**Hand-over after the customer visit: two-wheeled stunt toy robot**

The customer is a consumer toy brand that has its products made under contract. It wants a small radio-driven robot on two wheels, for children from about six, who drive it hard on the floor at home. It plans 300,000 a year. This is a gift at the lower end of the middle price range, so cost matters a great deal.

What it must do:
- Drive at 1.5 m/s or more on a hard floor, spin on the spot and turn somersaults. After a tumble it must right itself without a hand.
- Run on short carpet and cross a 5 mm door strip.
- Have a character: eyes and mouth that light separately, a voice, and an ear for a clap.
- Obey the brand's existing 2.4 GHz handset, which isn't our job.

Limits:
- At most 190 mm wide, 140 mm long and 125 mm high, for the gift box. At most 600 g with cells.
- 6 V from AA cells (IEC LR6, up to 14.5 x 50.5 mm), with 45 minutes of play from a set.

Children and safety:
- Toy safety rules apply. Anything a child can grip must stand a pull of 70 N, and the top a push of 110 N.
- It must survive falls of 0.8 m from a table.
- Children will hold or twist a wheel while it drives. Nothing may break.
- Gaps beside moving wheels stay under 5 mm.
- The cells must need a tool to reach, and loosened fasteners must stay with the toy.
- Expect hair and dust, but no water.
- The brand has had complaints about chipped paint, so no colour may be painted on.

Processes and suppliers are open.

---

## What the floor and the child ask

A 5 mm strip sets the hardest pull. With 110 mm wheels and the full 600 g, each wheel lifts 2.94 N at a lever of √(55² − 50²) = 22.9 mm, which takes 67 mN m. A hand on a wheel asks for far more, so the drive must slip before it breaks. Somersaults mean that the body, apart from any tail, must turn inside the wheels' circle.

## A body that hangs

| Choice | Option | Result |
|---|---|---|
| Staying upright | Active balancing | Needs fast sensing and constant correction, and must stand itself up after every tumble. Loses on cost. |
| | **Hanging body with a tail** | Rests upright with the motors off. |
| Steering | One motor and a steering device | Can't turn the wheels against each other. Loses. |
| | **One motor per wheel** | Spins about the midpoint. |
| Four cells | 2 x 2 block in the barrel | Centres average 27 mm below the axle; top 12 mm below. |
| | **Arc along the belly** | Centres average 29 mm below; bay top 18 mm below. Lower, with more room above. |

The body is a barrel 88 mm across and 97 mm wide. Its centre of mass should lie about 8 mm below the axle, an estimate to be measured. Gravity then rights about 0.3 kg with at most 0.3 × 9.81 × 8 = 24 mN m. Two motors running at best efficiency react with 31 mN m, so the body leans back under power. A tail catches it at about 60°.

Nothing catches it the other way. A tilt sensor, which the drawn board lacks so far, therefore lets the controller ease braking to 0.5 m/s². A sudden stop is the somersault, and a forward pulse rights the body afterwards.

## Wheels larger than the body

The cheeks reach 47 mm from the axle. A 110 mm wheel leaves 8 mm under them at the worst pitch; a 100 mm wheel would leave 3 mm and ground on the strip. The crest's nose reaches about 52 mm, still inside the tyre's 55.

The tyre is hollow, with a 2.5 mm wall and nearly 9 mm of air over the rim to soften falls. The hub's edge backs the rim about two thirds of the way out, and a channel-section ring keeps its open inner end round.

## Thirty to one, with a way to slip

A size 130 motor gives 0.7 mN m at best efficiency and 3.6 mN m stalled. Three spur stages (10:30, 10:30, 12:40) make 30:1. At 90% a stage:

- running: 0.7 × 30 × 0.73 = 15 mN m
- stalled: 3.6 × 30 × 0.73 = 79 mN m, against the 67 needed
- speed: 0.8 × 12,500 / 30 = 333 rpm, or 1.9 m/s

Two stages of about 10:1 in all would stall at 29 mN m and stop at the strip.

The output gear is loose on its shaft. A 28 N spring presses it against a dog with six 45° ridges. With friction of 0.2 it slips at 28 × 5.9 × tan 56° ≈ 240 mN m, three times the stall torque. That puts 24 N on the last mesh. Its teeth are 5 mm wide: 24 / (5 × 0.5 × 0.3) = 32 MPa. At 3 mm they would see 53 MPa, too near acetal's yield.

The steel shaft runs in two sintered bushes. The outer one spans 60.7 to 68.7 mm from the mid-plane and the tread's middle is at 67, so a fall bends the shaft little. A pull on the wheel passes through its M2 screw, the shaft and an E-clip to the outer bush's flange.

## Face, colours and tail

Without paint, each colour is its own moulding: white shells, red crest and louvres, dark cheek frames. One unbroken smoked window covers a black mask with four eye openings. Behind it, a baffle with five chambers keeps the lamps apart.

The tail's roof sweeps into the crest's back with a 40 mm radius, because a somersault ends on it with an estimated 220 N. A replaceable clear shoe takes the wear.

## Pieces and processes

At 300,000 a year moulds pay for nearly everything. They ask for even walls (2 mm outside, mostly 1.6 inside), draft of about 0.6° and rounded inside corners.

| Pieces | Material | Process |
|---|---|---|
| Shells, door, crest, mask, baffle, grille, cheek pieces, battery box, clamp, switch cap | ABS | Injection moulded; slides for rear shell and crest |
| Gear case, cover, motor cap; hub, rims, mesh cap | ABS | Injection moulded |
| Visor, lenses, tail shoe | PC | Injection moulded |
| Pinion, second gear, dog, drive hexagon | Acetal | Injection moulded |
| First gear, output gear | PA6, so that unlike plastics mesh | Injection moulded |
| Tyre | TPE | Injection moulded, stripped off its core |
| Microphone boot | Silicone | Pressed |
| Wheel shaft | Steel 23MnB4 | Cold headed, tapped, hardened, ground |
| Clutch spring | Spring steel | Coiled |
| Two boards | FR4 | Etched, placed, soldered |

## Bought parts and leads

Motors, bushes, gear pins, clips, cell contacts, inserts, speaker, microphone, switch, plugs and screws are bought.

The supply peaks at 2 × 1 + 0.26 + 0.1 + 0.05 = 2.41 A, so the battery has a 3 A plug. The controller cuts a motor that takes over 0.4 A for 2 s, with a resettable fuse behind it. No lead crosses a moving joint. The main board's sockets differ in pitch or number of ways, except for the two motors, whose leads could be swapped; a drive test must catch that.

## Order of assembly and service

1. Build the gearboxes, then the battery box with the main board on top.
2. Fix crest, speaker and microphone to the rear shell. Screw in the gearboxes, slide in the battery box and plug up.
3. Build the front half, stand it before the open body, plug in the face, close, and drive four screws from behind.
4. Screw on the wheels, one M2 screw each.
5. Fit cells and door. The door has two hooks and two captive screws.

## Check against the brief

| Target | Verdict |
|---|---|
| 190 x 140 x 125 mm | Met: 168 x 121 x 110 |
| 600 g | About 500 g estimated; to be weighed |
| 1.5 m/s | 1.9 m/s calculated at 6 V, but under 1.5 below about 4.9 V; to be tested as the cells run down |
| 5 mm strip, carpet | Clearance 8 mm, torque 79 against 67 mN m at 6 V, but short below 5.1 V: the motor's winding must suit the cells' voltage at 2 A. The tail's drag over the edge and on carpet to be tested |
| Spin on the spot | Met by opposed wheels |
| Somersault and righting | To be tested |
| Lights, voice, clap | Speaker and microphone drawn, lamps not in the model yet; clap detection over gear noise to be tested |
| 2.4 GHz handset | Receiver still to be drawn on the board; pairing to be tested |
| 6 V, AA cells | Met: 4 × 1.5 V in series; cradles 14.9 mm wide, 54.5 mm between contacts with 4 mm for the spring |
| 45 minutes | About 0.8 A × 0.75 h = 0.6 Ah; to be tested |
| 70 N pull, 110 N push, 0.8 m falls | To be tested, tail and slotted deck first |
| Held or twisted wheel | Held: the controller cuts the motor after 2 s. Jerked: the clutch slips near 240 mN m. To be tested |
| Gaps under 5 mm | Met as drawn: 4.1 mm at the barrel's bevel, and 4.1 + 0.4 = 4.5 with the wheel pulled out through its end play. That sets the edges where barrel and cheeks begin to slope: 0.5 mm further from the wheel, they would leave 5.0. To be measured on mouldings |
| Cells behind a tool, captive fasteners | Met at the battery door, the only way to the cells that a user needs: its two screws stay in it. The wheels', the shoe's and the shells' screws aren't captive, and can get lost in a repair or a change of shoe. That need stays open: they must be made captive, or the buyer asked whether the door's suffice |
| Hair and dust | Gears closed in; the speaker slots are open; to be tested |
| Toy safety rules | Not shown beyond the rows above; materials and electrical safety to be checked to the markets' standards |
| No paint | Met |
| Low cost | Not costed; pieces and moulds to be priced before release |

Open points: a stop without a somersault takes at least 1.9² / (2 × 0.5) = 3.6 m from full speed; a sudden one tips the robot over. The buyer must be asked if that will do; from 1.5 m/s it would be 2.3 m. Stunts are timed, without encoders, so they will change as the cells run down, unless the controller scales them by the voltage it reads.

design.py (build123d, millimetres) builds the pieces and their assembly, and ends with product, the parts list, where each made piece names the folder of its shop programs. Its other words: bodies: what moves as one, the first standing still; joins: how the copies of a body hold; joints: a tree, each at 0 in the pose drawn; stops: copies that meet at the end of a range; couples: gears, screws, belts and cables; rolls: how it runs on the floor; springs: their two ends; cables: drawn only; order: each copy with the way it comes from, and how far; show: about six seconds of the product at work; along: threaded on before the wire is fixed; yearly: how many are made in a year; spec: the ratings, loads, sizes and flows of such a product; drives: what moves each axis. Part 1 of 3:

FILE: design.py
"""Turbo Bot TB.01: a barrel that hangs between two driven wheels. The face looks to -y."""

from functools import cache
from math import acos, atan2, cos, degrees, dist, hypot, pi, radians, sin, sqrt, tan

from build123d import *


# Body pieces are drawn about the middle of the axle. Angles on the barrel run from the top over the face.
# Sizes that end in _X are distances from the middle plane; in the gearbox and the wheel they are heights.

# Moulding
WALL, THIN, DRAFT, PLAY = 2, 1.6, 0.6, 0.1
CORNER_R, ROOT_R = 0.8, 0.4  # inside corners between walls, and at the roots of ribs and seats
SHUT = 3.5  # the lean of faces on which a mould's halves shut
GATE_W, GATE_SINK, GATE_PAD = 3, 0.6, 3  # an edge gate's width, the room that its stub gets at a face that fits, a pin gate's pad
BIG, SMALL = 2.6, 2.2  # thread-forming screws
PILOT = {BIG: 2.15, SMALL: 1.85}  # at the mouth
CLEAR = {BIG: 2.9, SMALL: 2.5}
HEAD = {BIG: (4.9, 2.16), SMALL: (4.2, 1.83), 2: (4, 1.6)}
BOSS = {BIG: 5, SMALL: 4.4}
WELL_D = 5.5
PEG_D, PEG_HOLE, CEMENT = 2.4, 2.6, 0.04

# Tyre
TYRE_R, TYRE_W, TRACK = 55, 34, 134
CROWN_R, CROWN_SHIFT = 24.3, 0.2  # two arcs, which meet in a faint ridge
TYRE_WALL, BEAD_W = 2.5, 4.2
CHEVRONS, TREAD_DEPTH = 11, 1.2
CHEVRON = [(0, 0), (11.1, -21), (18, -22.5), (18, -26), (11.4, -26), (0, -7.3)]  # half a groove, which runs out through the shoulder: across, degrees from its tip
TREAD_PHASE = {-1: 4.5, 1: 15.5}
STRETCH = 1.1  # the tyre's bore is this much under the rim's radius

# Wheel
RIM_R, RIM_X, RIM_FACE_X, RIM_BORE_R = 43.8, 51.2, 82.2, 42.3
FACE_SEAM_R, INNER_SEAM_R, SEAM_STEP = 36.3, 40.4, 0.2  # fine steps in the wheel's outer and inner face
INNER_RIM_R, INNER_RIM_L, RIM_WELL_D = 33.2, 8, 4.8
RIM_PLAY = 0.25  # round hub and inner rim, for the mouldings' scatter; under load the rim gives so far and then bears on them
KEY_W, KEY_H, KEY_L = 1.2, 1.5, 29.4  # ribs that drive the tyre
MESH_R, MESH_EDGE_X, MESH_TOP_X, MESH_WALL = 29.6, 80.2, 83.6, 1.2
MESH_PITCH, MESH_HOLE, MESH_FOOT_X = 2.6, 1.7, 77.3
HUB_X, HUB_NOSE_D = 72.2, 10
HUB_SEAT_T, HUB_RIBS, HUB_RIB_R = 1.6, 8, 33.8
STOP_R, STOP_T, STOP_GAP = 29.7, 1.4, 0.7  # a ring on the hub meets the gear cover when the wheel is forced sideways
RIM_SCREWS, RIM_SCREW_R = 4, 36.5
HEX_AF, HEX_X, HEX_END_X = 7, 69, 79.7
WHEEL_SCREW_D, WHEEL_SCREW_L, TAPPED_L, DRILLED_D, DRILLED_L = 2, 8, 6.5, 1.6, 8  # M2, into the shaft's end

# Barrel
BODY_R, BODY_X = 44, 48.4
EDGE_X, EDGE_R = 46.5, 42.4  # bevel at each end; it begins near enough to the wheel to keep fingers out
SEAM_Y, DECK_Z, DECK_FALL, DECK_BLEND = -5, 37.6, 8, 10
BELLY = 0.4  # flat along the bottom seam
LIP_L, LIP_T, LIP_SHORT = 1.3, 0.9, 3.5
SHELL_SCREWS = [(x, z) for x in (-41, 41) for z in (29.5, -29.5)]
JOINT_Y, WELL_Y = 7.5, 24.6  # where their bosses meet and their heads bear
LUG_X, LUG_Z, LUG_Y, LUG_T, LUG_W = 40, 21, 19, 2, 8  # two lugs on each gear case are screwed to the rear shell
SLOTS, SLOT_X, SLOT_PITCH, SLOT_W, SLOT_Y, SLOT_L = 7, -16.9, 3.5, 1.6, 12.5, 15
MIC_X, MIC_Y, MIC_HOLE, TONGUE_R = 21.3, -6, 3, 7

# Face: outlines are (x, z) or (x, z, corner radius), right half
MASK_R, FLOOR_R, BACK_R = 42.8, 41.6, 40  # the mask behind the visor
BROW = [(11.3, 33.1), (14.7, 29.3), (28, 30.2, 150), (44, 33.1), (50, 33.1)]
JAW = [(50, 1), (31.3, -9.3)]
MOUTH = [(14.3, 1.2), (19.2, -9.3), (6.5, -17.5)]
EYE_BAR = [(40.2, 20.7), (36.6, 26.8, 6), (11, 21.8, 7), (11, 13.6, 5), (13.4, 10.9), (19.2, 12.9), (17.9, 14.5, 2), (17.9, 17.2, 1.8), (33, 20.1, 1.2), (33.9, 18.3)]
EYE_VEE = [(38.7, 13.7), (31.7, 11.2), (28.6, 2, 2.3), (23.5, 8.1), (18, 6.2), (30.7, -8.9, 6.2)]
EYE_FLANGE = [(41.6, 20), (39, 25.6), (34, 27.8), (14, 24), (9.6, 19), (9.6, 13), (16.6, 5), (24, -3.9), (32, -3.9), (36, 1), (40.4, 13)]
EYE_DIVIDE = [(0, 3.4), (50, 20.6)]  # wall between an eye's two chambers
GRILLE_R, GRILLE_END_R, GRILLE_TILT = 46.2, 45, 11
MOUTH_SLOTS = [(4.1, -2.6, -15.2), (12.1, -3.4, -12)]  # x, top, bottom
MOUTH_SLOT_W, MOUTH_LENS_R, MOUTH_BAR_R = 2.2, 43.6, 44.8
MOUTH_FLANGE = [(13.6, -0.8), (14.6, -3), (14.6, -10.8), (6, -16.1)]
MOUTH_WINDOW = [(13.3, -2.4), (13.3, -10.4), (7, -14), (5.5, -14)]
GRILLE_PEG = (16.5, -8.3)
JAW_GATE_X, EYE_GATE_X, MOUTH_GATE_X = 29.7, 28, 8  # the jaw's lies under the cheek
VISOR_SCREWS = [(-40.6, 1.6), (0, 22), (40.6, 1.6)]
BAFFLE_Y, FACE_BOARD_T = -24, 1.6
FACE_PLATE = [(35, 28.6), (43.8, 20.5), (43.8, -5.6), (17, -5.6), (17, -11.5), (8, -15.6)]

# Cheeks
CHEEK_R, CHEEK_LAND, CHEEK_FADE = 47, 0.8, 1.3  # they stand less proud under the belly
CHEEK_IN, CHEEK_RIDGE, CHEEK_OUT, CHEEK_FOOT = 11.6, 15.4, 46.1, 43.1
CHEEK_TOP = [(46, 0), (13, -18.3), (31, -12.4)]  # two points at the foot of the upper bevel, one on its ridge
CHEEK_TOP_LAND = 1.5  # at those two points; it leaves a land of 0.5 between them, where the barrel bulges
LOUVRE = [(17, -22), (43.5, -8.4), (43.5, -27.9), (42, -27.9), (40, -31.4), (33.3, -31.4), (31, -34.9), (23.5, -34.9), (21.5, -38.2), (17, -38.2)]
RIBS, RIB_FIRST, RIB_PITCH, RIB_R, RIB_ROOT_R = 8, 103, 6, 47.3, 45.2
LOUVRE_GATE_Z, DOOR_LOUVRE_GATE_Z = -24, -30
FRAME_PEGS, LOUVRE_PEGS = [(36, -8.9), (21, -17)], [(25, -22.5), (37, -19)]  # x, z
RUNNER_PEGS, DOOR_LOUVRE_PEGS = [(18, -12), (27, -17)], [(20, -30), (26.5, -32)]  # x, y

# Battery door and box
DOOR_X, DOOR_ANGLE = 35.4, 127
HOOK_X, HOOK_W, HOOK_T, HOOK_Y, HOOK_Z = 32.2, 4.6, 2.4, -30, -22.8
DOOR_GATE = (DOOR_X + 0.3, -7)  # x, y: on the door's edge, under a cheek
DOOR_SCREW, DOOR_SEAT_Z, DOOR_JOINT_Z, DOOR_BOSS = (31.4, 8), -40.6, -39.2, 7.6
CAPTIVE_D, CAPTIVE_L, CAPTIVE_THREAD, CAPTIVE_WAIST = 2.5, 16, 4, 1.7  # M2.5; a thread in the door keeps the undone screw
INSERT_HOLE, INSERT_L, INSERT_FLANGE, INSERT_BOSS = 3.2, 4.5, (4.8, 0.6), 6.8  # its knurl is 3.6 across; the screw draws its flange onto the shelf
CELL_D, CELL_L, CRADLE_R = 14.3, 50.3, 7.45  # IEC LR6 (AA), 14.5 x 50.5 at most
CELL_ARC, CELL_STEP = 34, 28  # the cells lie on this radius, so many degrees apart
CONTACT_X, CONTACT_T, CONTACT_W, CONTACT_PITCH = 27.4, 0.3, 11, 16  # AA contact plates as sold
BUTTON_D, BUTTON_H, DIMPLE_D, DIMPLE_H = 5, 0.3, 2.4, 0.55  # the plus pole's button; a dimple on the back clicks in behind a ledge
GUARD = 0.8  # cheeks before the buttons: a plus pole of 1.0 reaches past them, a reversed cell does not
TAG_W, TAG_UP, TAG_HOLE, TAG_HOLE_UP, TAG_DIMPLE_UP = 3.6, 14.2, 1.2, 12.7, 10.3  # solder tag, from the cell's axis
LEAD_D, FINE_D, COMB_X, COMB_FOOT = 1.1, 0.8, -3.5, -15.9  # 26 and 30 AWG; a slot pinches the plus lead
BOX_X, SHELF_Z, BOX_WALL, DIVIDER_Z = 36.5, -24, 1.5, -28.3
CELL_SPRING = dict(wire=0.5, outer=7.6, tip=4.4, free_length=8, fitted_length=2 * CONTACT_X - BUTTON_H - CELL_L)  # conical

# Crest and tail; y and z of the plans are measured on the rear deck's plane, from the seam
CREST_LINE = [(-32, 43), (-25.3, 45.1), (-9, 47.6), (5, 47.2), (17.5, 43.1), (27.5, 37), (37, 27.4), (43, 16.4), (45.9, 3)]  # y, z on the barrel
CREST_PLAN = [(11, -24.6), (14.2, 12), (11, 58)]  # half widths at the foot
CREST_FOOT, CREST_LEAN, CREST_EDGE, CREST_WALL, NOSE_Z = -20, 5, 1.5, 1.8, 34.4
CREST_TIPS, CREST_SWEEP, CREST_GROOVE, CREST_SEAM = (-21.5, -5.5, 10.5), 13, 0.45, 3
CREST_SCREWS = (6, 17)
TAIL_SCREW_Z, TAIL_SEAT_Y, TAIL_ROOT_Y = -15.5, 44.7, (49.8, 58.5)  # a screw from inside holds the tail's root
TAIL_W, TAIL_Y = 10, (34, 72)
TAIL_ROOF = [(32, 3.6), (54, -9, 40), (73, -14)]  # y, z, blend: it sweeps up into the back, and carries a blow on the tail without a notch
SKID_W, SKID_Y, SKID_H, SKID_SCREW_Y, SKID_KEY_H = 16, (57, 74), 7, 64, 1.4
SPEAKER_AT, SPEAKER_D, RAIL_H = (-23.6, 17.5), 28, 1
BOOT_D, BOOT_H, BOOT_SQUEEZE = 8.4, 4, 0.5

# Gearbox: x points from the axle to the motor, z outward along the axle
MODULE, SHIFT, BACKLASH, RUN = 0.5, 0.3, 0.05, 0.15  # a gear's play on its pin also opens the mesh
STAGES = [(10, 30), (10, 30), (12, 40)]
MOTOR_OFFSET, SECOND_ANGLE = 18, -55
MOTOR_D, MOTOR_FLATS, MOTOR_L, MOTOR_NOSE, MOTOR_SHAFT_D, MOTOR_SHAFT_L = 20.1, 15.1, 25, 6.1, 2, 9  # size 130 can
PINION_L, PINION_GRIP, SHAFT_FLAT = 8, 0.03, 1.8
PINCH_AT, PINCH_H = 8.2, 3.2  # two pegs on the motor's cap pinch its leads
BELL_STEP = 0.5  # the motor's end bell is so much smaller than its can, which leaves room for a radius in the cap
CASE_X, CASE_T, CASE_R, SPIGOT_R, COVER_X = 44.1, 1.8, 33, 31, 48.5
POCKET_X, CAP_SCREWS = 36, [(MOTOR_OFFSET + 7, -12.3), (MOTOR_OFFSET - 7, 12.3)]
COVER_R, COVER_TOP_X, COVER_SCREW_R, COVER_JOINT_X = 39.5, 62.7, 23.5, 54
GEAR_X, GEAR_W, GEAR_GAP = 46.7, 3, 0.5
WEB_R, GEAR_GATE_R = (2.6, 5.4), 6.05
PIN_D, PIN_L, PIN_X = 2, 20, 43.5
SHAFT_X, SHAFT_D, JOURNAL_D, SEAT_D, DOG_SEAT_D, END_D, SHAFT_END_X = 36, 4, 3.97, 5, 4.4, 3.8, 78.7
KNURL_GRIP = 0.09
CLIP_GROOVE, CLIP_D, CLIP_T = 3.2, 7, 0.6  # DIN 6799
COLLAR_X, COLLAR_D, COLLAR_T = 41.2, 8, 1.5
OUTPUT_HUB_X, OUTPUT_X, OUTPUT_W = 51.7, 54.4, 5
CLUTCH_X, DOG_R, DOG_T, DOG_RIDGES, DOG_RIDGE_H = 57, 7.5, 2.7, 6, 0.6
BUSH_D, BUSH_L, BUSH_FLANGE, BUSH_T = 8, 8, 12, 2  # ISO 2795
INNER_BUSH_L, INNER_BUSH_X = 4, 37  # ISO 2795
CLUTCH_SPRING = dict(wire=0.9, outer=7.6, active_coils=4, free_length=14, fitted_length=OUTPUT_HUB_X - COLLAR_X - COLLAR_T)  # 28 N

# Boards
BOARD_Z, BOARD_T, BOARD_X, BOARD_Y = 12, 1.2, 30, (-16.5, 35)
BOARD_POSTS = [(-25, -3), (25, -3), (-9, 30), (9, 30)]
PH = dict(pitch=2, pin=0.5, hole=0.75, end=1.95, front=2.8, back=1.7, high=6, mated=8)  # JST PH, 2 A
XH = dict(pitch=2.5, pin=0.5, hole=1, end=2.45, front=3.4, back=2.35, high=7, mated=9.8)  # JST XH, 3 A
ZH = dict(pitch=1.5, pin=0.5, hole=0.73, end=1.5, front=2.2, back=1.3, high=4.5, mated=5.6)  # JST ZH, 1 A
PICO = dict(pitch=1.25, pin=0.3, hole=0.5, end=1.5, front=1.15, back=2.05, high=4.2, mated=5.4)  # Molex PicoBlade, 1 A
PLUG_Y = -12
# x, ways, series: only the two motors share a plug, so no lead fits a socket that would harm it
MAIN_PLUGS = {"battery": (-8, 2, XH), "left motor": (-25, 2, PH), "right motor": (25, 2, PH), "speaker": (-16.5, 2, ZH), "microphone": (16, 2, PICO), "face": (4, 4, PH)}
FACE_PLUG_Z = 5
SWITCH_AT, SWITCH_MID, SWITCH_TRAVEL = (21, 32), 2.2, 2
SWITCH_HOLES = [(-4.1, 1.5), (-2, 0.9), (0, 0.9), (2, 0.9), (4.1, 1.5)]  # x, diameter
LEVER, KNOB = (2, 1.5), (5, 4)

ADD, CUT, KEEP = Mode.ADD, Mode.SUBTRACT, Mode.INTERSECT
SIDES = (-1, 1)
PLAN, FRONT, SIDE = Plane.XY, Plane.XZ, Plane.YZ  # FRONT's normal points out of the face
DECK = Plane(Pos(0, SEAM_Y, DECK_Z) * Rot(-DECK_FALL, 0, 0))
DECK_SIDE = Plane(DECK.location.inverse() * SIDE.location)
SLOPE, SHUT_SLOPE = tan(radians(DRAFT)), tan(radians(SHUT))


# ---------------------------------------------------------------- sketching aids


def upward(face):
    return face if face.normal_at().Z > 0 else -face


def outline(corners):
    """A face through corners (x, y) or (x, y, radius)."""
    face = Face(Wire.make_polygon([c[:2] for c in corners]))
    for c in corners:
        if len(c) > 2:
            face = face.fillet_2d(c[2], [face.vertices().sort_by_distance((*c[:2], 0))[0]])
    return upward(face)


def flipped(corners, side=-1):
    return [(side * c[0], *c[1:]) for c in corners]


def both(half):
    """The corners of a right half and of its mirror image."""
    return [*half, *flipped([c for c in half if c[0]])[::-1]]


def oblong(x0, x1, y0, y1, r=0):
    return outline([(x, y, r) if r else (x, y) for x, y in ((x0, y0), (x1, y0), (x1, y1), (x0, y1))])


def grown(face, by):
    return upward(Face(face.outer_wire().offset_2d(by, kind=Kind.INTERSECTION))) if by else face


def polar(r, angle):
    return r * cos(radians(angle)), r * sin(radians(angle))


def on_barrel(r, angle):
    return -r * sin(radians(angle)), r * cos(radians(angle))


def stood(solid, plane, start, end, at=(0, 0)):
    return (solid if (end > start) == (solid.center().Z > 0) else solid.mirror(PLAN)).moved(plane.location * Pos(*at, start))


def prism(plane, face, start, end, draft=0):
    """The face, extruded along the plane's normal from start to end and narrowing by draft."""
    way = Vector(0, 0, abs(end - start))
    return stood(Solid.extrude_taper(face, way, draft) if draft else Solid.extrude(face, way), plane, start, end)


def post(plane, at, d, start, end, draft=0):
    """A boss or hole of diameter d at start, narrowing by draft toward end (widening, if negative)."""
    h = abs(end - start)
    solid = Solid.make_cone(d / 2, d / 2 - h * tan(radians(draft)), h) if draft else Solid.make_cylinder(d / 2, h)
    return stood(solid, plane, start, end, at)


def pilot(plane, at, screw, start, end):
    """The pilot hole of a thread-forming screw, with its lead-in."""
    lead = 0.4 if end > start else -0.4
    return post(plane, at, PILOT[screw], start, end, DRAFT).fuse(post(plane, at, PILOT[screw] + 0.6, start, start + lead, 45))


def turned(corners, axis=Axis.Z):
    """A solid of revolution: corners (radius, height) about z, or (x, radius) about x."""
    face = outline(corners)
    return Solid.revolve(FRONT * face if axis == Axis.Z else face, 360, axis)


def drum(r, half=70):
    """A cylinder on the axle, with its seam at the back."""
    return Solid.make_cylinder(r, 2 * half, Plane((-half, 0, 0), x_dir=(0, 1, 0), z_dir=(1, 0, 0)))


def handed(part, side):
    return part if side > 0 else part.mirror(SIDE)


def stub_room(at, way, start, end):
    """A notch from start to end in the face's direction, for the stub of a gate that leaves an edge at (x, z) along way."""
    notch = Pos(*at) * Rot(0, 0, way) * oblong(-1, GATE_SINK + PLAY, -GATE_W / 2 - 0.3, GATE_W / 2 + 0.3)
    return prism(FRONT, notch, start, end, DRAFT)


def inside_corners(shape):
    """The edges at which two faces meet in a sharp inside corner."""
    first, corners = {}, ShapeList()
    for face in shape.faces():
        for edge in face.edges():
            other = first.setdefault(edge, face)
            a, b = face.normal_at(edge @ 0.5), other.normal_at(edge @ 0.5)
            if a.cross(b).dot(edge % 0.5) < -0.3:
                corners.append(edge)
    return corners


def roots(shape, *levels, axis=Axis.Z):
    """The inside corners that lie flat at these levels: where walls, ribs and bosses stand on a floor."""
    flat = lambda edge, level: all(abs((edge @ t).dot(axis.direction) - level) < 0.001 for t in (0, 0.3, 1))
    return inside_corners(shape).filter_by(lambda edge: any(flat(edge, level) for level in levels))


# ---------------------------------------------------------------- barrel


@cache
def barrel_section(inset=0):
    """The barrel seen along the axle: a circle under a deck that falls both ways from the seam."""
    r, top, far = BODY_R - inset, DECK_Z - inset, 50
    with BuildSketch() as section:
        Circle(r)
        add(outline([(SEAM_Y - far, top - far * SLOPE), (SEAM_Y, top), (SEAM_Y + far + 5, top - (far + 5) * tan(radians(DECK_FALL))),
                     (SEAM_Y + far + 5, BELLY - r + (far + 5) * SLOPE), (SEAM_Y, BELLY - r), (SEAM_Y - far, BELLY - r + far * SLOPE)]), mode=KEEP)
        fillet(section.vertices().sort_by_distance((r * 0.66, r * 0.74, 0))[0], DECK_BLEND - inset)
    return upward(section.face())


@cache
def barrel(inset=0):
    """The body's outer shape, or what lies so far inside it."""
    half, far = BODY_X - inset, 55
    x0, r0, x1, r1 = EDGE_X - 0.37 * inset, BODY_R - inset, half, EDGE_R - 0.55 * inset
    with BuildPart() as shape:
        add(prism(SIDE, barrel_section(inset), -far, far))
        add(prism(PLAN, outline(both([(half - far * SLOPE, SEAM_Y - far), (half, SEAM_Y), (half - far * SLOPE, SEAM_Y + far)])), -far, far), mode=KEEP)
        add(turned(both([(2 * x1 - x0, 0), (2 * x1 - x0, 2 * r1 - r0), (2 * x0 - x1, 2 * r0 - r1)]), Axis.X), mode=KEEP)
    return shape.part


def ahead_of_seam():
    return prism(FRONT, oblong(-70, 70, -70, 70), -SEAM_Y, 80)


def door_sector(inset):
    """The door's front and rear edges lie along radii."""
    y, z = on_barrel(60, DOOR_ANGLE)
    drop = inset / sin(radians(DOOR_ANGLE))
    return prism(SIDE, outline(both([(0, -drop), (-y, z - drop), (-y, -60)])), -50, 50)


@cache
def door_zone(inset=0):
    """What the battery door takes out of the belly."""
    plan = outline(both([(DOOR_X - inset, SEAM_Y - 40), (DOOR_X - inset + 45 * SLOPE, SEAM_Y), (DOOR_X - inset, SEAM_Y + 45)]))
    return prism(PLAN, plan, -50, -10, 1) & door_sector(inset)


def gearbox_plane(side):
    return Plane((0, 0, 0), x_dir=(0, 1, 0), z_dir=(side, 0, 0))


def spigot_key(play=0):
    return grown(outline([(SPIGOT_R - 1, -5), (CASE_R, -3), (CASE_R, 3), (SPIGOT_R - 1, 5)]), play)


@cache
def gearbox_openings(flare_y):
    """The round openings in the ends; the rear shell's part of each flares toward the seam."""
    r = SPIGOT_R + PLAY
    y, z = polar(r + 0.02, 90 - SHUT)
    mouth = z + (y - flare_y) * SHUT_SLOPE
    flare = outline([(flare_y, -mouth), (y, -z), (6, 0), (y, z), (flare_y, mouth)])
    openings = []
    for side in SIDES:
        a, b = side * (CASE_X - 0.05), side * (BODY_X + 3)
        key = prism(gearbox_plane(side), spigot_key(PLAY), CASE_X, BODY_X + 3)
        openings.append(post(SIDE, (0, 0), 2 * r, a, b).fuse(prism(SIDE, flare, a, b), key))
    return openings


@cache
def lip(play=0):
    """The rear shell's lip, which enters the front shell. It stops short of door, crest and microphone, where the wall stays whole."""
    inner, outer = (barrel(inset).intersect(FRONT.offset(-SEAM_Y + 0.001)).faces()[0] for inset in (WALL + 2 * play, WALL - LIP_T - play))
    ring = (outer - inner).faces()[0].moved(Pos(0, 0.001, 0))
    door, crest, microphone = (x + LIP_SHORT - 2 * play for x in (DOOR_X, CREST_PLAN[1][0], MIC_X + TONGUE_R))
    gaps = [prism(FRONT, gap, 0, 10) for gap in (oblong(-door, door, -50, -30), oblong(-crest, microphone, 30, 50))]
    return Solid.extrude(ring, (0, -LIP_L - 2 * play, 0)) - gaps


def tongue(play=0):
    """The seam bows round the microphone's hole."""
    with BuildSketch() as plan:
        with Locations((MIC_X, SEAM_Y + 1)):
            Circle(TONGUE_R + 0.6 + play)
    return prism(PLAN, plan.face(), DECK_Z - WALL - 1, DECK_Z + 1)


def eye_flange(side, play=0):
    return grown(outline(flipped(EYE_FLANGE, side)), play)


@cache
def front_hollows():
    """What is sunk into the front shell from outside: the face's recess and the cores of its four bosses."""
    recess = prism(FRONT, grown(outline(both([*BROW, *JAW, *MOUTH[1:]])), PLAY), BODY_R + 1, 10, DRAFT) - drum(FLOOR_R)
    stubs = stub_room((JAW_GATE_X, JAW[1][1] - PLAY), -90, BODY_R + 1, 35) - drum(FLOOR_R)  # of visor and mask
    return [recess, stubs, *(post(FRONT, at, 3.1, 36, 4.5, DRAFT) for at in SHELL_SCREWS)]


def crest_notch():
    bed = outline([(-40, NOSE_Z + 0.1), (-23, NOSE_Z - 0.1), (-23, NOSE_Z - 3), (0, NOSE_Z - 3), (0, 50), (-40, 50)])
    return prism(SIDE, bed, -20, 20) & crest_sides(-1.5 * PLAY).moved(DECK.location)


def box_stops(way):
    """Two ribs in a shell that hold the battery box down."""
    rib = lambda x: prism(FRONT, oblong(x - 0.8, x + 0.8, SHELF_Z + 1.5 * PLAY, SHELF_Z + 4), -way * 39, -way * 32.4, 1)
    return [rib(x) & barrel(1) for x in (-15, 15)]


def make_front_shell():
    backing = prism(FRONT, outline(both([(50, 35), (50, -1.5), (32, -11.5), (19.8, -11.5), (7, -19.6)])), 50, 22, DRAFT) - drum(BACK_R)
    with BuildPart() as shell:
        add(barrel())
        add(barrel(WALL), mode=CUT)
        add(backing & barrel(1))
        add(ahead_of_seam(), mode=KEEP)
        add(lip(1.5 * PLAY), mode=CUT)
        for x, z in SHELL_SCREWS:
            tip = JOINT_Y if z > 0 else JOINT_Y - THIN  # the lower ones leave room for the battery box's lugs
            add(post(FRONT, (x, z), BOSS[BIG], -tip, 38, -DRAFT) & barrel(1))
            add(prism(FRONT, oblong(x - 1, x + 1, *sorted((z, 1.6 * z))), 32, 2 - SEAM_Y, DRAFT) & barrel(1))  # a rib ties the long boss to the wall
            add(pilot(FRONT, (x, z), BIG, -tip, 3), mode=CUT)
        add(box_stops(-1))
        add(front_hollows(), mode=CUT)
        add([door_zone(-PLAY), crest_notch(), tongue(PLAY), *gearbox_openings(SEAM_Y + 1)], mode=CUT)
        add(stub_room((DOOR_GATE[0], 1.6 - BODY_R), 0, -SEAM_Y - 1, GATE_W / 2 + 0.3 - DOOR_GATE[1]), mode=CUT)
        add(prism(FRONT, outline(both(MOUTH_WINDOW)), 36, 46, DRAFT), mode=CUT)
        add([post(FRONT, at, BOSS[SMALL] + 0.6, 30, 46) for at in VISOR_SCREWS], mode=CUT)
        for side in SIDES:
            add([prism(FRONT, eye_flange(side, PLAY), 28, 46, DRAFT), stub_room((side * EYE_GATE_X, EYE_FLANGE[7][1]), -90, 36, 43)], mode=CUT)
            add([post(FRONT, at, PEG_HOLE, 30, 46) for at in flipped([*FRAME_PEGS, *LOUVRE_PEGS, GRILLE_PEG], side)], mode=CUT)
    return shell.part


@cache
def rear_wells():
    return [post(FRONT, at, WELL_D, -WELL_Y, -45, -DRAFT).fuse(post(FRONT, at, CLEAR[BIG], -JOINT_Y, -WELL_Y, -DRAFT)) for at in SHELL_SCREWS]


@cache
def deck_holes():
    """Speaker slots, microphone hole and the crest's screw holes, all formed by one slide."""
    slot = lambda x: oblong(x - SLOT_W / 2, x + SLOT_W / 2, SLOT_Y - SLOT_L / 2, SLOT_Y + SLOT_L / 2, 0.6)
    holes = [prism(PLAN, slot(SLOT_X - k * SLOT_PITCH), 30.5, 40) for k in range(SLOTS)]
    holes += [post(PLAN, (0, DECK.from_local_coords((0, y, -1)).Y), CLEAR[BIG] + 0.3, 31, 40) for y in CREST_SCREWS]
    return [*holes, post(PLAN, (MIC_X, MIC_Y), MIC_HOLE, 34, 40)]


def switch_window():
    x, z, w, h = SWITCH_AT[0], BOARD_Z + BOARD_T + SWITCH_MID, (KNOB[0] + SWITCH_TRAVEL) / 2 + 0.5, KNOB[1] / 2 + 0.5
    return prism(FRONT, oblong(x - w, x + w, z - h, z + h, 1), -35, -46)


def belly_lean():
    """The rear shell's flat leans, since its mould shuts on it across the door's opening."""
    z, far = BELLY - BODY_R, 25
    return prism(SIDE, outline([(SEAM_Y, z), (SEAM_Y + far, z + far * SHUT_SLOPE), (SEAM_Y + far, z - 5), (SEAM_Y, z - 5)]), -50, 50)


GEARBOX_SCREWS = [(side * LUG_X, way * LUG_Z) for side in SIDES for way in SIDES]


def make_rear_shell():
    under_deck = prism(DECK, oblong(-50, 50, -20, 40), -WALL, -10)
    tail_screw = (0, DECK.from_local_coords((0, TAIL_SEAT_Y + 2, TAIL_SCREW_Z)).Z)
    tail_seat = post(FRONT, tail_screw, BOSS[BIG] + 1, -35, -44, -DRAFT) & barrel(1) & prism(DECK, oblong(-5, 5, TAIL_SEAT_Y, 60), -30, 0)
    with BuildPart() as shell:
        add(barrel())
        add(barrel(WALL), mode=CUT)
        add([ahead_of_seam(), belly_lean()], mode=CUT)
        add(lip())
        add((tongue() & barrel() & ahead_of_seam()) - under_deck)
        for x, z in SHELL_SCREWS:
            add(post(FRONT, (x, z), BOSS[BIG] + 0.2, -JOINT_Y, -WELL_Y, -DRAFT))
            add(post(FRONT, (x, z), WELL_D + 2.8, THIN - WELL_Y, -40, -DRAFT) & barrel(1))
            add(prism(FRONT, oblong(x - 7, x + 7, z - 2.5, z + 2.5), -40, THIN - WELL_Y, DRAFT) & barrel(1) & prism(SIDE, oblong(0, 50, -50, 50), x, 1.2 * x))
        for x, z in GEARBOX_SCREWS:  # each boss is tied to the well beside it
            add(post(FRONT, (x, z), BOSS[BIG], -LUG_Y - LUG_T, -40, -DRAFT) & barrel(1))
            add(prism(FRONT, oblong(x - 0.7, x + 0.7, *sorted((z, 1.3 * z))), -40, THIN - WELL_Y - 0.5, DRAFT) & barrel(1))
            add(pilot(FRONT, (x, z), BIG, -LUG_Y - LUG_T, -34), mode=CUT)
        for x in (SPEAKER_AT[0] - 12.2, SPEAKER_AT[0] + 12.2):  # rails that keep the speaker's cone off the deck
            add(prism(DECK, outline([(x - 0.6, 6), (x + 0.6, 6), (x + 1, 40), (x - 1, 40)]), 0.5 - WALL, -WALL - RAIL_H) & barrel(1))
        add([*box_stops(1), tail_seat])
        add([*rear_wells(), *deck_holes(), post(FRONT, tail_screw, CLEAR[BIG] + 0.4, -35, -45, DRAFT)], mode=CUT)
        add([door_zone(-PLAY), switch_window(), *gearbox_openings(SEAM_Y - 2)], mode=CUT)
    return shell.part


# ---------------------------------------------------------------- face


def eye_segments(side, play):
    return [grown(outline(flipped(corners, side)), play) for corners in (EYE_BAR, EYE_VEE)]


def face_plate():
    cutout = [(x + PLAY, z + PLAY * (z > 0)) for x, z in MOUTH[1::-1]]
    return prism(FRONT, outline(both([*BROW, *JAW, *cutout])), BODY_R + 1, 10, DRAFT)


def visor_bed(play=0):
    """What the visor takes out of the mask, between the barrel's bevels."""
    return prism(FRONT, oblong(-EDGE_X - play, EDGE_X + play, -20, 45), 60, 10, DRAFT) - drum(MASK_R)


def make_visor():
    """One unbroken, polished window over the whole face; the eyes shine through it."""
    with BuildPart() as visor:
        add(face_plate())
        add(drum(BODY_R), mode=KEEP)
        add(visor_bed(), mode=KEEP)
    return visor.part


def make_eye_mask():
    """It blacks the face out behind the visor, and leaves only the eyes' four segments open."""
    with BuildPart() as mask:
        add(face_plate())
        add(barrel(), mode=KEEP)
        add([drum(FLOOR_R), visor_bed(PLAY / 2)], mode=CUT)
        add([prism(FRONT, window, 32, 46, DRAFT) for side in SIDES for window in eye_segments(side, PLAY / 2)], mode=CUT)
        add(stub_room((0, MOUTH[0][1]), 90, 40, 44), mode=CUT)
        for at in VISOR_SCREWS:
            add(post(FRONT, at, BOSS[SMALL], THIN - BAFFLE_Y, 45, -DRAFT) & drum(FLOOR_R + 0.5))
            add(pilot(FRONT, at, SMALL, THIN - BAFFLE_Y, 45) & drum(FLOOR_R - 0.3), mode=CUT)
    return mask.part


def make_eye_lens(side=1):
    with BuildPart() as lens:
        add([prism(FRONT, segment, 32, 46, DRAFT) for segment in eye_segments(side, -PLAY / 2)])
        add(drum(MASK_R - PLAY), mode=KEEP)
        add(prism(FRONT, eye_flange(side), 28, 46, DRAFT) & drum(FLOOR_R))
        add(drum(BACK_R), mode=CUT)
    return lens.part


def make_left_eye_lens():
    return make_eye_lens(-1)


def mouth_slots(play=0, start=38, end=48):
    r = MOUTH_SLOT_W / 2 + play
    slot = lambda x, top, foot: outline([(x - r, foot - play), (x + r, foot - play + (x > 10)), (x + r, top + play, 0.9 * r), (x - r, top + play, 0.9 * r)])
    return [handed(prism(FRONT, slot(*s), start, end, DRAFT), side) for s in MOUTH_SLOTS for side in SIDES]


def grille_crown(inset=0):
    """The grille bulges in the middle."""
    half = MOUTH[1][0] + 1
    with BuildSketch() as section:
        with BuildLine():
            bow = ThreePointArc((-half, GRILLE_END_R - inset), (0, GRILLE_R - inset), (half, GRILLE_END_R - inset))
            Polyline(bow @ 1, (half, 30), (-half, 30), bow @ 0)
        make_face()
    return Solid.revolve(section.face(), 360, Axis.X)


def grille_pocket():
    pocket = prism(FRONT, grown(outline(both(MOUTH_FLANGE)), PLAY), 38, 48, DRAFT).fuse(stub_room((MOUTH_GATE_X, MOUTH_FLANGE[0][1]), 90, 38, 48))
    return pocket & drum(MOUTH_LENS_R)


def make_mouth_grille():
    tilted = Plane(Rot(GRILLE_TILT, 0, 0) * FRONT.location)
    middle = -BODY_R * sin(radians(GRILLE_TILT))
    bevel = grown(outline(both([(x, z - middle) for x, z in MOUTH])), 2.2)
    with BuildPart() as grille:
        add(prism(FRONT, grown(outline(both(MOUTH)), -PLAY / 2), 37, 48, DRAFT))
        add(grille_crown(), mode=KEEP)
        add(prism(tilted, bevel, 41.5, 47, 45).fuse(prism(tilted, bevel, 41.5, 35)), mode=KEEP)
        add([drum(FLOOR_R), grille_pocket()], mode=CUT)
        add(mouth_slots(), mode=CUT)
        add([slot - grille_crown(0.4) for slot in mouth_slots(0.6, 48, 38)], mode=CUT)
        add([post(FRONT, at, PEG_D, 39.4, 42.2) for at in both([GRILLE_PEG])])
    return grille.part


def make_mouth_lens():
    with BuildPart() as lens:
        add([bar & drum(MOUTH_BAR_R) for bar in mouth_slots(-PLAY)])
        add(prism(FRONT, outline(both(MOUTH_FLANGE)), 38, 48, DRAFT) & drum(MOUTH_LENS_R))
        add(drum(FLOOR_R), mode=CUT)
    return lens.part


def make_light_baffle():
    """Five light-tight chambers on a plate; their rims press the eye lenses into the mask."""
    back, (a, b) = -BAFFLE_Y, EYE_DIVIDE
    mouth = outline(both(MOUTH_WINDOW))
    divider = lambda side: outline(flipped([(a[0], a[1] - 0.6), (b[0], b[1] - 0.6), (b[0], b[1] + 0.6), (a[0], a[1] + 0.6)], side))
    windows = [grown(mouth, -0.1), *(upward(face) for side in SIDES for face in (eye_flange(side, -0.7) - divider(side)).faces())]
    chambers = [prism(FRONT, window, 42, back, DRAFT) for window in windows]
    plate = upward((outline(both(FACE_PLATE)) + [eye_flange(side, 0.7 + PLAY) for side in SIDES]).face())
    with BuildPart() as baffle:
        add([prism(FRONT, eye_flange(side, 0.7), back, 42, DRAFT) for side in SIDES])
        add(prism(FRONT, grown(mouth, 1.3), back, 42, DRAFT))
        add(drum(BACK_R), mode=KEEP)
        add(prism(FRONT, oblong(-50, 50, -20, 35), back, back + THIN))
        fillet(roots(baffle.part, BAFFLE_Y - THIN, axis=Axis.Y), CORNER_R)
        add(prism(FRONT, plate, back, 42, DRAFT), mode=KEEP)
        add([chamber.fillet(CORNER_R, chamber.edges().filter_by(Axis.Y, tolerance=2)) for chamber in chambers], mode=CUT)
        add(prism(FRONT, oblong(-6, 6, FACE_PLUG_Z - 3, FACE_PLUG_Z + 11, 2), back, back + THIN), mode=CUT)
        add([post(FRONT, at, CLEAR[SMALL], back, back + THIN) for at in VISOR_SCREWS], mode=CUT)
    return baffle.part


# ---------------------------------------------------------------- cheeks and battery door


def on_face(x, z, r):
    return Vector(x, -sqrt(r * r - z * z), z)


@cache
def cheek_band():
    """The right cheek's raised border, which runs on under the belly as far as the seam."""
    land = BODY_R + CHEEK_LAND
    section = [(CHEEK_IN - 0.2, CHEEK_FOOT), (CHEEK_IN + 0.1, land), (CHEEK_RIDGE, CHEEK_R), (CHEEK_OUT, CHEEK_R), (BODY_X - 0.5, land), (BODY_X - 0.2, CHEEK_FOOT)]
    a, b, c = (on_face(*at, r) for at, r in zip(CHEEK_TOP, (BODY_R + CHEEK_TOP_LAND, BODY_R + CHEEK_TOP_LAND, CHEEK_R)))
    front = outline([(50, 0.4), CHEEK_TOP[0], CHEEK_TOP[1], (CHEEK_IN - 0.5, b.Z - 3.2), (CHEEK_IN - 0.5, -50), (50, -50)])
    with BuildPart() as band:
        add(turned(section, Axis.X))
        add(Pos(0, 0, CHEEK_FADE) * drum(CHEEK_R + 0.1), mode=KEEP)
        add(prism(FRONT, grown(front, (BODY_R + SEAM_Y) * SLOPE), -SEAM_Y, 50, DRAFT), mode=KEEP)
        split(bisect_by=Plane(a, z_dir=(b - a).cross(c - a)), keep=Keep.BOTTOM)
    return band.part


def louvre_zone(play=0):
    return prism(FRONT, grown(outline(LOUVRE), play + 0.2), 20, 50, DRAFT)


def door_louvre_zone(play=0):
    """The louvre's stepped lower end, cut square to the belly."""
    square = Plane((0, 0, 0), x_dir=(1, 0, 0), z_dir=(0, *on_barrel(1, DOOR_ANGLE + 13)))
    corners = [square.to_local_coords(on_face(x, z, CHEEK_R - 0.5)) for x, z in (*LOUVRE[4:], LOUVRE[0], (LOUVRE[4][0], LOUVRE[0][1]))]
    return prism(square, grown(outline([(c.X, c.Y) for c in corners]), play + 0.1), 38, 50, 1)


def louvre_notch():
    """What the door takes out of a cheek louvre. Its side leans from the front edge, since the mould shuts on it."""
    x, y = DOOR_X - PLAY, on_barrel(CHEEK_R, DOOR_ANGLE)[0]
    return prism(PLAN, outline(both([(x + dy * SHUT_SLOPE, y + dy) for dy in (-15, 30)])), -60, -10) & door_sector(-PLAY)


def door_louvre_room():
    """What is left to a door louvre. Its side leans from the lowest point, for the same reason."""
    x, z = DOOR_X - 4 * PLAY, LOUVRE[4][1] - 1
    return prism(FRONT, outline(both([(x - dz * SHUT_SLOPE, z + dz) for dz in (-25, 20)])), 0, 60) & door_sector(PLAY)


def louvre_stub_room():
    return stub_room((LOUVRE[1][0] + PLAY, LOUVRE_GATE_Z), 0, 30, 45) & drum(RIB_ROOT_R)


def runner_stub_room():
    y = on_face(0, DOOR_LOUVRE_GATE_Z, BODY_R).Y
    return prism(PLAN, oblong(LOUVRE[0][0] - GATE_SINK - 2 * PLAY, LOUVRE[0][0] + 1, y - GATE_W / 2 - 0.3, y + GATE_W / 2 + 0.3), -25, -40, DRAFT) & drum(RIB_ROOT_R)


def louvre_ribs():
    angles = [RIB_FIRST + k * RIB_PITCH for k in range(-1, RIBS + 1)]
    teeth = [p for a in angles for p in (on_barrel(RIB_R + CHEEK_FADE * cos(radians(a)), a), on_barrel(RIB_ROOT_R, a + 0.3 * RIB_PITCH))]
    return prism(SIDE, outline([(0, 0), *teeth]), 10, 50) - drum(BODY_R)


def face_pegs(places):
    return [post(FRONT, at, PEG_D, 30, 50) & (drum(BODY_R + 0.5) - drum(BODY_R - WALL + 0.2)) for at in places]


def door_pegs(places):
    return [post(PLAN, at, PEG_D, -20, -50) & (drum(BODY_R + 0.5) - drum(BODY_R - WALL + 0.2)) for at in places]


def make_cheek_frame(side=1):
    with BuildPart() as frame:
        add(cheek_band())
        add([barrel(-CEMENT), door_zone(-PLAY), louvre_zone(1.5 * PLAY), louvre_stub_room()], mode=CUT)
        add(face_pegs(FRAME_PEGS))
    return handed(frame.part, side)


def make_cheek_louvre(side=1):
    with BuildPart() as louvre:
        add(louvre_ribs())
        add(louvre_zone(), mode=KEEP)
        add(louvre_notch(), mode=CUT)
        add(face_pegs(LOUVRE_PEGS))
    return handed(louvre.part, side)


def make_door_runner(side=1):
    with BuildPart() as runner:
        add(cheek_band())
        add(door_zone(PLAY), mode=KEEP)
        add([barrel(), door_louvre_zone(1.5 * PLAY), runner_stub_room()], mode=CUT)
        add(door_pegs(RUNNER_PEGS))
    return handed(runner.part, side)


def make_door_louvre(side=1):
    with BuildPart() as louvre:
        add(louvre_ribs())
        add(door_louvre_zone(), mode=KEEP)
        add(door_louvre_room(), mode=KEEP)
        add(door_pegs(DOOR_LOUVRE_PEGS))
    return handed(louvre.part, side)


def make_left_cheek_frame():
    return make_cheek_frame(-1)


def make_left_cheek_louvre():
    return make_cheek_louvre(-1)


def make_left_door_runner():
    return make_door_runner(-1)


def make_left_door_louvre():
    return make_door_louvre(-1)


@cache
def door_hollows():
    """Windows under the door's hooks, and the seats of its screws."""
    window = prism(PLAN, oblong(HOOK_X - HOOK_W / 2, DOOR_X + 2, -45, HOOK_Y - 0.7), HOOK_Z, -50, -SHUT) - drum(BODY_R - WALL - 2 * PLAY)
    seat = post(PLAN, DOOR_SCREW, WELL_D, DOOR_SEAT_Z, -50, -DRAFT)
    return [handed(hollow, side) for hollow in (window, seat) for side in SIDES]


def make_battery_door(hole=CAPTIVE_D):
    inner = BODY_R - WALL
    hook = prism(PLAN, oblong(HOOK_X - HOOK_W / 2, HOOK_X + HOOK_W / 2, -40, HOOK_Y + 5), -40, HOOK_Z, DRAFT) & (drum(inner + 0.5) - drum(inner - 2 * PLAY - HOOK_T))
    with BuildPart() as door:
        add(barrel())
        add(barrel(WALL), mode=CUT)
        add([post(PLAN, at, DOOR_BOSS, DOOR_JOINT_Z, -44, -DRAFT) & barrel(1) for at in both([DOOR_SCREW])])
        add(door_zone(PLAY), mode=KEEP)
        add([handed(hook, side) for side in SIDES])
        add(door_hollows(), mode=CUT)
        add([post(PLAN, at, hole, -38, -50) for at in both([DOOR_SCREW])], mode=CUT)
        add([post(PLAN, at, PEG_HOLE, -20, -50) for at in both(RUNNER_PEGS + DOOR_LOUVRE_PEGS)], mode=CUT)
    return door.part


# ---------------------------------------------------------------- crest, tail and speaker clamp, drawn on the rear deck


def crest_sides(inset=0):
    (x0, y0), (x1, y1), (x2, y2) = [(x - inset, y) for x, y in CREST_PLAN]
    with BuildSketch() as plan:
        with BuildLine():
            flank = ThreePointArc((x0, y0 - 5), (x1, y1), (x2, y2))
            Polyline(flank @ 1, (-x2, y2))
            ThreePointArc((-x2, y2), (-x1, y1), (-x0, y0 - 5))
            Polyline((-x0, y0 - 5), flank @ 0)
        make_face()
    return prism(PLAN, upward(plan.face()), CREST_FOOT, 14, CREST_LEAN)


@cache
def crest_shape(inset=0):
    line = [(y * (1 - inset / hypot(y, z)), z * (1 - inset / hypot(y, z))) for y, z in CREST_LINE]
    with BuildSketch() as section:
        with BuildLine():
            Spline(*line)
            Polyline(line[-1], (line[0][0], line[-1][1]), line[0])
        make_face()
    with BuildPart() as shape:
        add(prism(DECK_SIDE, upward(section.face()), -20, 20))
        add(crest_sides(inset), mode=KEEP)
        split(bisect_by=Plane((0, CREST_PLAN[0][1] + inset, CREST_FOOT), z_dir=(0, *polar(1, -2))), keep=Keep.TOP)
        if inset < CREST_EDGE:
            fillet([e for e in shape.edges() if e.center().Z > CREST_FOOT + 1 and e.length > 5], CREST_EDGE - inset)
    return shape.part


@cache
def crest_bed():
    """What the crest lies on: the notch in the brow, the rear deck and the back."""
    nose = outline([(-45, NOSE_Z + 0.2), (SEAM_Y - 3, NOSE_Z + 0.2), (SEAM_Y, DECK_Z), (SEAM_Y, -10), (-45, -10)])
    back = (barrel_section() & oblong(SEAM_Y, 50, -10, 50)).faces()[0]
    return prism(DECK_SIDE, nose, -40, 40).fuse(prism(DECK_SIDE, upward(back), -40, 40)).clean()


def under_tail_roof(inset=0):
    section = outline([(TAIL_ROOF[0][0], CREST_FOOT - 5), *TAIL_ROOF, (TAIL_ROOF[-1][0], CREST_FOOT - 5)])
    return prism(SIDE, upward(Face(section.outer_wire().offset_2d(-inset))) if inset else section, -10, 10)


def tail_shape(inset=0):
    (y0, y1), half = TAIL_Y, TAIL_W / 2 + 0.4 - inset
    plan = outline(both([(half, y0 + 2 * inset), (half, y1 - inset, half - 1)]))
    return prism(PLAN, plan, CREST_FOOT, TAIL_ROOF[0][1], 2) & under_tail_roof(inset)


@cache
def crest_rooms():
    root = prism(PLAN, oblong(-10, 10, 30, TAIL_ROOT_Y[1] - 0.2), TAIL_SCREW_Z - 2.7, 0, -DRAFT)
    bulkhead = prism(PLAN, oblong(-10, 10, SKID_KEY_Y - THIN, SKID_KEY_Y), CREST_FOOT, 0, -DRAFT)  # the skid's key bears on it
    spine = prism(PLAN, oblong(-0.55, 0.55, SKID_KEY_Y - 1, TAIL_Y[1]), SKID_JOINT_Z + 0.2, 0, -DRAFT)  # ties the skid's boss to root and tip
    with BuildPart() as hollow:
        add(crest_shape(CREST_WALL))
        add(prism(PLAN, oblong(-20, 20, -30, 36), CREST_FOOT, 20), mode=KEEP)
        fillet([e for e in hollow.edges() if e.center().Z > CREST_FOOT + 1], CORNER_R)
        add([post(PLAN, (0, y), BOSS[BIG], 0, 12, -DRAFT) for y in CREST_SCREWS], mode=CUT)
        fillet([e for e in hollow.edges() if e.is_closed and e.center().Z > 1], CORNER_R)
    return [hollow.part, *(tail_shape(THIN) - [root, bulkhead, spine]).solids()]


def crest_pilots():
    return [pilot(PLAN, (0, y), BIG, 0, 7.4) for y in CREST_SCREWS]


def skid_pilot():
    return pilot(PLAN, (0, SKID_SCREW_Y), SMALL, SKID_JOINT_Z, SKID_JOINT_Z + 5.7)


@cache
def tail_root_holes():
    """The pilot hole of the tail's screw, and the pocket over it."""
    (mouth, end), at = TAIL_ROOT_Y, (0, TAIL_SCREW_Z)
    pocket = prism(FRONT, oblong(-3.3, 3.3, TAIL_SCREW_Z + 2, 0), -TAIL_Y[0], -end, 1) & under_tail_roof(THIN)
    return [pocket, post(FRONT, at, PILOT[BIG] + 0.6, -mouth, -TAIL_SEAT_Y, -DRAFT).fuse(pilot(FRONT, at, BIG, -mouth, -end))]


SKID_TOP, SKID_JOINT_Z, SKID_KEY_Y = CREST_FOOT - WALL + SKID_H, CREST_FOOT + SKID_KEY_H, TAIL_ROOT_Y[1] + 0.8

def make_crest():
    vee = lambda y, w: outline([(0, y), (15, y + CREST_SWEEP * 1.35), (15, y + CREST_SWEEP * 1.35 + w), (0, y + w), (-15, y + CREST_SWEEP * 1.35 + w), (-15, y + CREST_SWEEP * 1.35)])
    grooves = [prism(PLAN, vee(y, 1.9), 13, -5, DRAFT) for y in CREST_TIPS]
    seam = prism(PLAN, oblong(-15, 15, CREST_SEAM - 0.3, CREST_SEAM + 0.3), 13, -2, DRAFT)
    with BuildPart() as crest:
        add(crest_shape())
        add([groove - crest_shape(CREST_GROOVE) for groove in grooves], mode=CUT)
        add(seam - crest_shape(CREST_GROOVE / 3), mode=CUT)
        add(tail_shape())
        add([*crest_rooms(), *tail_root_holes()], mode=CUT)
        add(crest_pilots(), mode=CUT)
        add(post(PLAN, (0, SKID_SCREW_Y), BOSS[SMALL], SKID_JOINT_Z, 0, -DRAFT) & tail_shape(1))
        add(skid_pilot(), mode=CUT)
        add(crest_bed(), mode=CUT)
    return crest.part


def skid_room():
    """It closes on the tail's sides and tip, so that a blow from the floor passes the screw by."""
    half = TAIL_W / 2 + 0.4 + PLAY / 2
    stub = prism(PLAN, oblong(-GATE_W / 2, GATE_W / 2, TAIL_Y[1] - 1, TAIL_Y[1] + GATE_SINK), CREST_FOOT, SKID_TOP, -DRAFT)  # of the crest's gate
    return prism(PLAN, outline(both([(half, SKID_Y[0] - 1), (half, TAIL_Y[1] + PLAY / 2, half - 1)])), CREST_FOOT, SKID_TOP, -SHUT).fuse(stub).clean()


def make_tail_skid():
    """A clear shoe round the tail's tip, on which the body slides when it rears."""
    with BuildPart() as skid:
        add(prism(PLAN, outline(both([(SKID_W / 2, SKID_Y[0], 1), (SKID_W / 2, SKID_Y[1], 5)])), SKID_TOP, CREST_FOOT - WALL, 2))
        fillet(skid.faces().sort_by(Axis.Z)[0].edges(), 0.7)
        add(skid_room(), mode=CUT)
        add(tail_shape(THIN + 1.5 * PLAY) & prism(PLAN, oblong(-5, 5, SKID_KEY_Y + PLAY / 2, SKID_Y[1]), CREST_FOOT, SKID_JOINT_Z))  # a key in the tail's hollow
        add(post(PLAN, (0, SKID_SCREW_Y), HEAD[SMALL][0] + 0.4, CREST_FOOT, CREST_FOOT - WALL), mode=CUT)
        add(post(PLAN, (0, SKID_SCREW_Y), CLEAR[SMALL], CREST_FOOT, SKID_JOINT_Z), mode=CUT)
    return skid.part


SPEAKER_Z = -WALL - RAIL_H
CLAMP_Z = SPEAKER_Z - 1.1  # the back of the speaker's rim
MIC_AT = (MIC_X, MIC_Y - SEAM_Y + 0.2)
BOOT_Z = -WALL - BOOT_H


def make_speaker_clamp():
    """Carries speaker and microphone under the deck, on the crest's two screws."""
    (sx, sy), r, foot = SPEAKER_AT, SPEAKER_D / 2, BOOT_Z - THIN
    with BuildSketch() as plan:
        with Locations(SPEAKER_AT):
            Circle(r + THIN)
        add(outline([(-12, 10), (-4, 1.5), (MIC_X - 2, MIC_AT[1] - 3), (MIC_X + 2, MIC_AT[1] + 3), (4, 10), (4, 21, 3), (-12, 24)]))
        with Locations(MIC_AT):
            Circle(BOOT_D / 2 + 1.5)
        add(oblong(sx - r - 0.3, 40, -20, 40), mode=KEEP)
    with BuildPart() as clamp:
        add(prism(PLAN, upward(plan.face()), foot, BOOT_Z))
        add(post(PLAN, SPEAKER_AT, SPEAKER_D - 0.4, BOOT_Z, CLAMP_Z, 1))
        for angle in (-20, 80, 135, 225):  # lugs round the speaker's rim
            lug = prism(PLAN, oblong(r + PLAY, r + THIN - 0.2, -1.5, 1.5), BOOT_Z, SPEAKER_Z - PLAY, DRAFT)
            add(Pos(sx, sy) * Rot(0, 0, angle) * lug)
        add(post(PLAN, SPEAKER_AT, SPEAKER_D - 3.8, CLAMP_Z, foot, DRAFT), mode=CUT)
        add(post(PLAN, MIC_AT, BOOT_D + 2.8, BOOT_Z, BOOT_Z + 2.6, 1))
        add(prism(PLAN, outline([(0, CREST_SCREWS[0] - 0.7), (MIC_X, MIC_AT[1] - 0.7), (MIC_X, MIC_AT[1] + 0.7), (0, CREST_SCREWS[0] + 0.7)]), BOOT_Z, BOOT_Z + 2.6, DRAFT))
        add([post(PLAN, MIC_AT, BOOT_D, BOOT_Z, 0, -1), post(PLAN, MIC_AT, 5, BOOT_Z, foot)], mode=CUT)
        add([post(PLAN, (0, y), BOSS[BIG] + 1, BOOT_Z, -WALL, DRAFT) for y in CREST_SCREWS])
        add([post(PLAN, (0, y), CLEAR[BIG], foot, -WALL, -DRAFT) for y in CREST_SCREWS], mode=CUT)
    return clamp.part


def boot_room():
    return post(PLAN, (0, 0), 5.8, 0, 3.1)  # grips the 6 mm capsule


def make_microphone_boot():
    with BuildPart() as boot:
        add(post(PLAN, (0, 0), BOOT_D, 0, BOOT_H + BOOT_SQUEEZE))
        add(boot_room(), mode=CUT)
        Hole(MIC_HOLE / 2)
    return boot.part


# ---------------------------------------------------------------- battery box

CELLS = [on_barrel(CELL_ARC, 180 + (k - 1.5) * CELL_STEP) for k in range(4)]  # y, z, from the front
(INNER_Y, INNER_Z), (OUTER_Y, OUTER_Z) = CELLS[2:]
BAY_X = CONTACT_X + CONTACT_T
BAY_TOP = OUTER_Z + CRADLE_R


def cell_bay(wall=0):
    """Four cradles, open downward."""
    r, half = CRADLE_R + wall, BAY_X + wall
    with BuildSketch() as section:
        for side in SIDES:
            add(outline(flipped([(OUTER_Y + r + 0.3, -46), (OUTER_Y + r - 0.1, OUTER_Z + r, r - 0.2), (OUTER_Y - r + 0.1, OUTER_Z + r, r - 0.2), (OUTER_Y - r - 0.3, -46)], side)))
        add(oblong(-OUTER_Y, OUTER_Y, -46, DIVIDER_Z + wall))
        with Locations(*CELLS[1:3]):
            Circle(r)
    ends = outline(both([(half, BAY_TOP + wall), (half + 30 * SLOPE, BAY_TOP + wall - 30)]))
    return prism(SIDE, upward(section.face()), -40, 40) & prism(FRONT, ends, -40, 40)


def plate_slot(a, b, more):
    """The way of a double contact over the cells a and b, seen along the axle: its upper half, drawn out downward."""
    r, rise = CONTACT_W / 2 + more, (b[1] - a[1]) / (b[0] - a[0])
    top = lambda y: a[1] + r * hypot(1, rise) + rise * (y - a[0])
    return outline([(a[0] - r - 0.3, -47), (b[0] + r + 0.3, -47), (b[0] + r, top(b[0] + r), r), (a[0] - r, top(a[0] - r), r)])


LINKS = [(1, *CELLS[:2]), (-1, *CELLS[1:3]), (1, *CELLS[2:])]  # the double contacts: end of the bay, cell on the button, cell on the spring


def between(a, b):
    return (a[0] + b[0]) / 2, (a[1] + b[1]) / 2


@cache
def box_rooms():
    """The bay, the pockets beside it for the door's hooks and bosses, and the ways of the solder tags."""
    x, y = DOOR_SCREW
    pocket = prism(PLAN, oblong(BAY_X + BOX_WALL + 0.1, BOX_X - BOX_WALL + 0.2, -38, 38), -46, SHELF_Z - BOX_WALL, DRAFT)
    pocket = pocket.fillet(CORNER_R, pocket.edges().group_by(Axis.Z)[-1].filter_by(Axis.Y))
    hook_way = prism(PLAN, oblong(HOOK_X - HOOK_W / 2 - 0.3, HOOK_X + HOOK_W / 2 + 0.3, -40, HOOK_Y + 0.5), SHELF_Z - BOX_WALL - CORNER_R, SHELF_Z)
    boss_way = prism(PLAN, oblong(CONTACT_X - 1.4, BOX_X - BOX_WALL + 0.5, y - DOOR_BOSS / 2 - 0.5, y + DOOR_BOSS / 2 + 3), -46, DOOR_JOINT_Z, DRAFT)
    tag_ways = [prism(PLAN, oblong(-BAY_X, 1 - BAY_X, y - TAG_W / 2 - 0.2, y + TAG_W / 2 + 0.2), BAY_TOP - 1, BAY_TOP + BOX_WALL) for y in (-OUTER_Y, OUTER_Y)]
    cores = [post(PLAN, at, 3, -30, BOARD_Z - 9, DRAFT) for at in BOARD_POSTS]
    return [cell_bay(), *(handed(room, side) for room in (pocket, hook_way, boss_way) for side in SIDES), *tag_ways, *cores]


@cache
def contact_slots():
    """Slots along the bay's ends, behind the cheeks; they are wider where they cross from one cradle to the next."""
    w = CONTACT_W / 2 + RUN
    lane = lambda width, y0, y1: prism(PLAN, oblong(BAY_X - width, BAY_X + 0.05, y0, y1), BAY_TOP, -46, -DRAFT)
    singles = [prism(PLAN, oblong(-BAY_X, PLAY - CONTACT_X, y - w, y + w), OUTER_Z + CONTACT_W / 2, -46, -DRAFT) for y in (-OUTER_Y, OUTER_Y)]
    doubles = [handed(prism(SIDE, plate_slot(a, b, RUN), 0, 40) & part, side) for side, a, b in LINKS for part in (lane(CONTACT_T + PLAY, -40, 40), lane(1.1, a[0], b[0]))]
    return [*singles, *doubles]


def dimple_ledges():
    """Notches in the bay's ends, which widen upward; the double contacts' dimples stand on their floors."""
    notch = lambda y, z, top: prism(PLAN, oblong(BAY_X, BAY_X + BOX_WALL + 0.4, y - DIMPLE_D / 2 - 0.3, y + DIMPLE_D / 2 + 0.3, CORNER_R), z - DIMPLE_D / 2, top, -SHUT)
    return [handed(notch(*between(a, b), max(a[1], b[1]) + CRADLE_R + BOX_WALL + CORNER_R + PLAY), side) for side, a, b in LINKS]


def lead_comb():
    """A wall that braces the front posts; its slot pinches the plus lead, so that no pull reaches the soldered tag."""
    x, y = BOARD_POSTS[1]
    wall = prism(PLAN, oblong(-x, x, y - 0.75, y + 0.75), SHELF_Z - 0.5, 0, DRAFT) - prism(PLAN, oblong(-7, 7, y - 2, y + 2), -12, 1, -1)
    return wall - prism(PLAN, oblong(COMB_X - LEAD_D / 2, COMB_X + LEAD_D / 2, y - 2, y + 2), COMB_FOOT, 1, -DRAFT)


def insert_seat(at):
    """The insert is melted in from above, so that the screw draws it into its seat and squeezes the whole boss."""
    return post(PLAN, at, INSERT_HOLE, SHELF_Z, SHELF_Z - INSERT_L - 1)
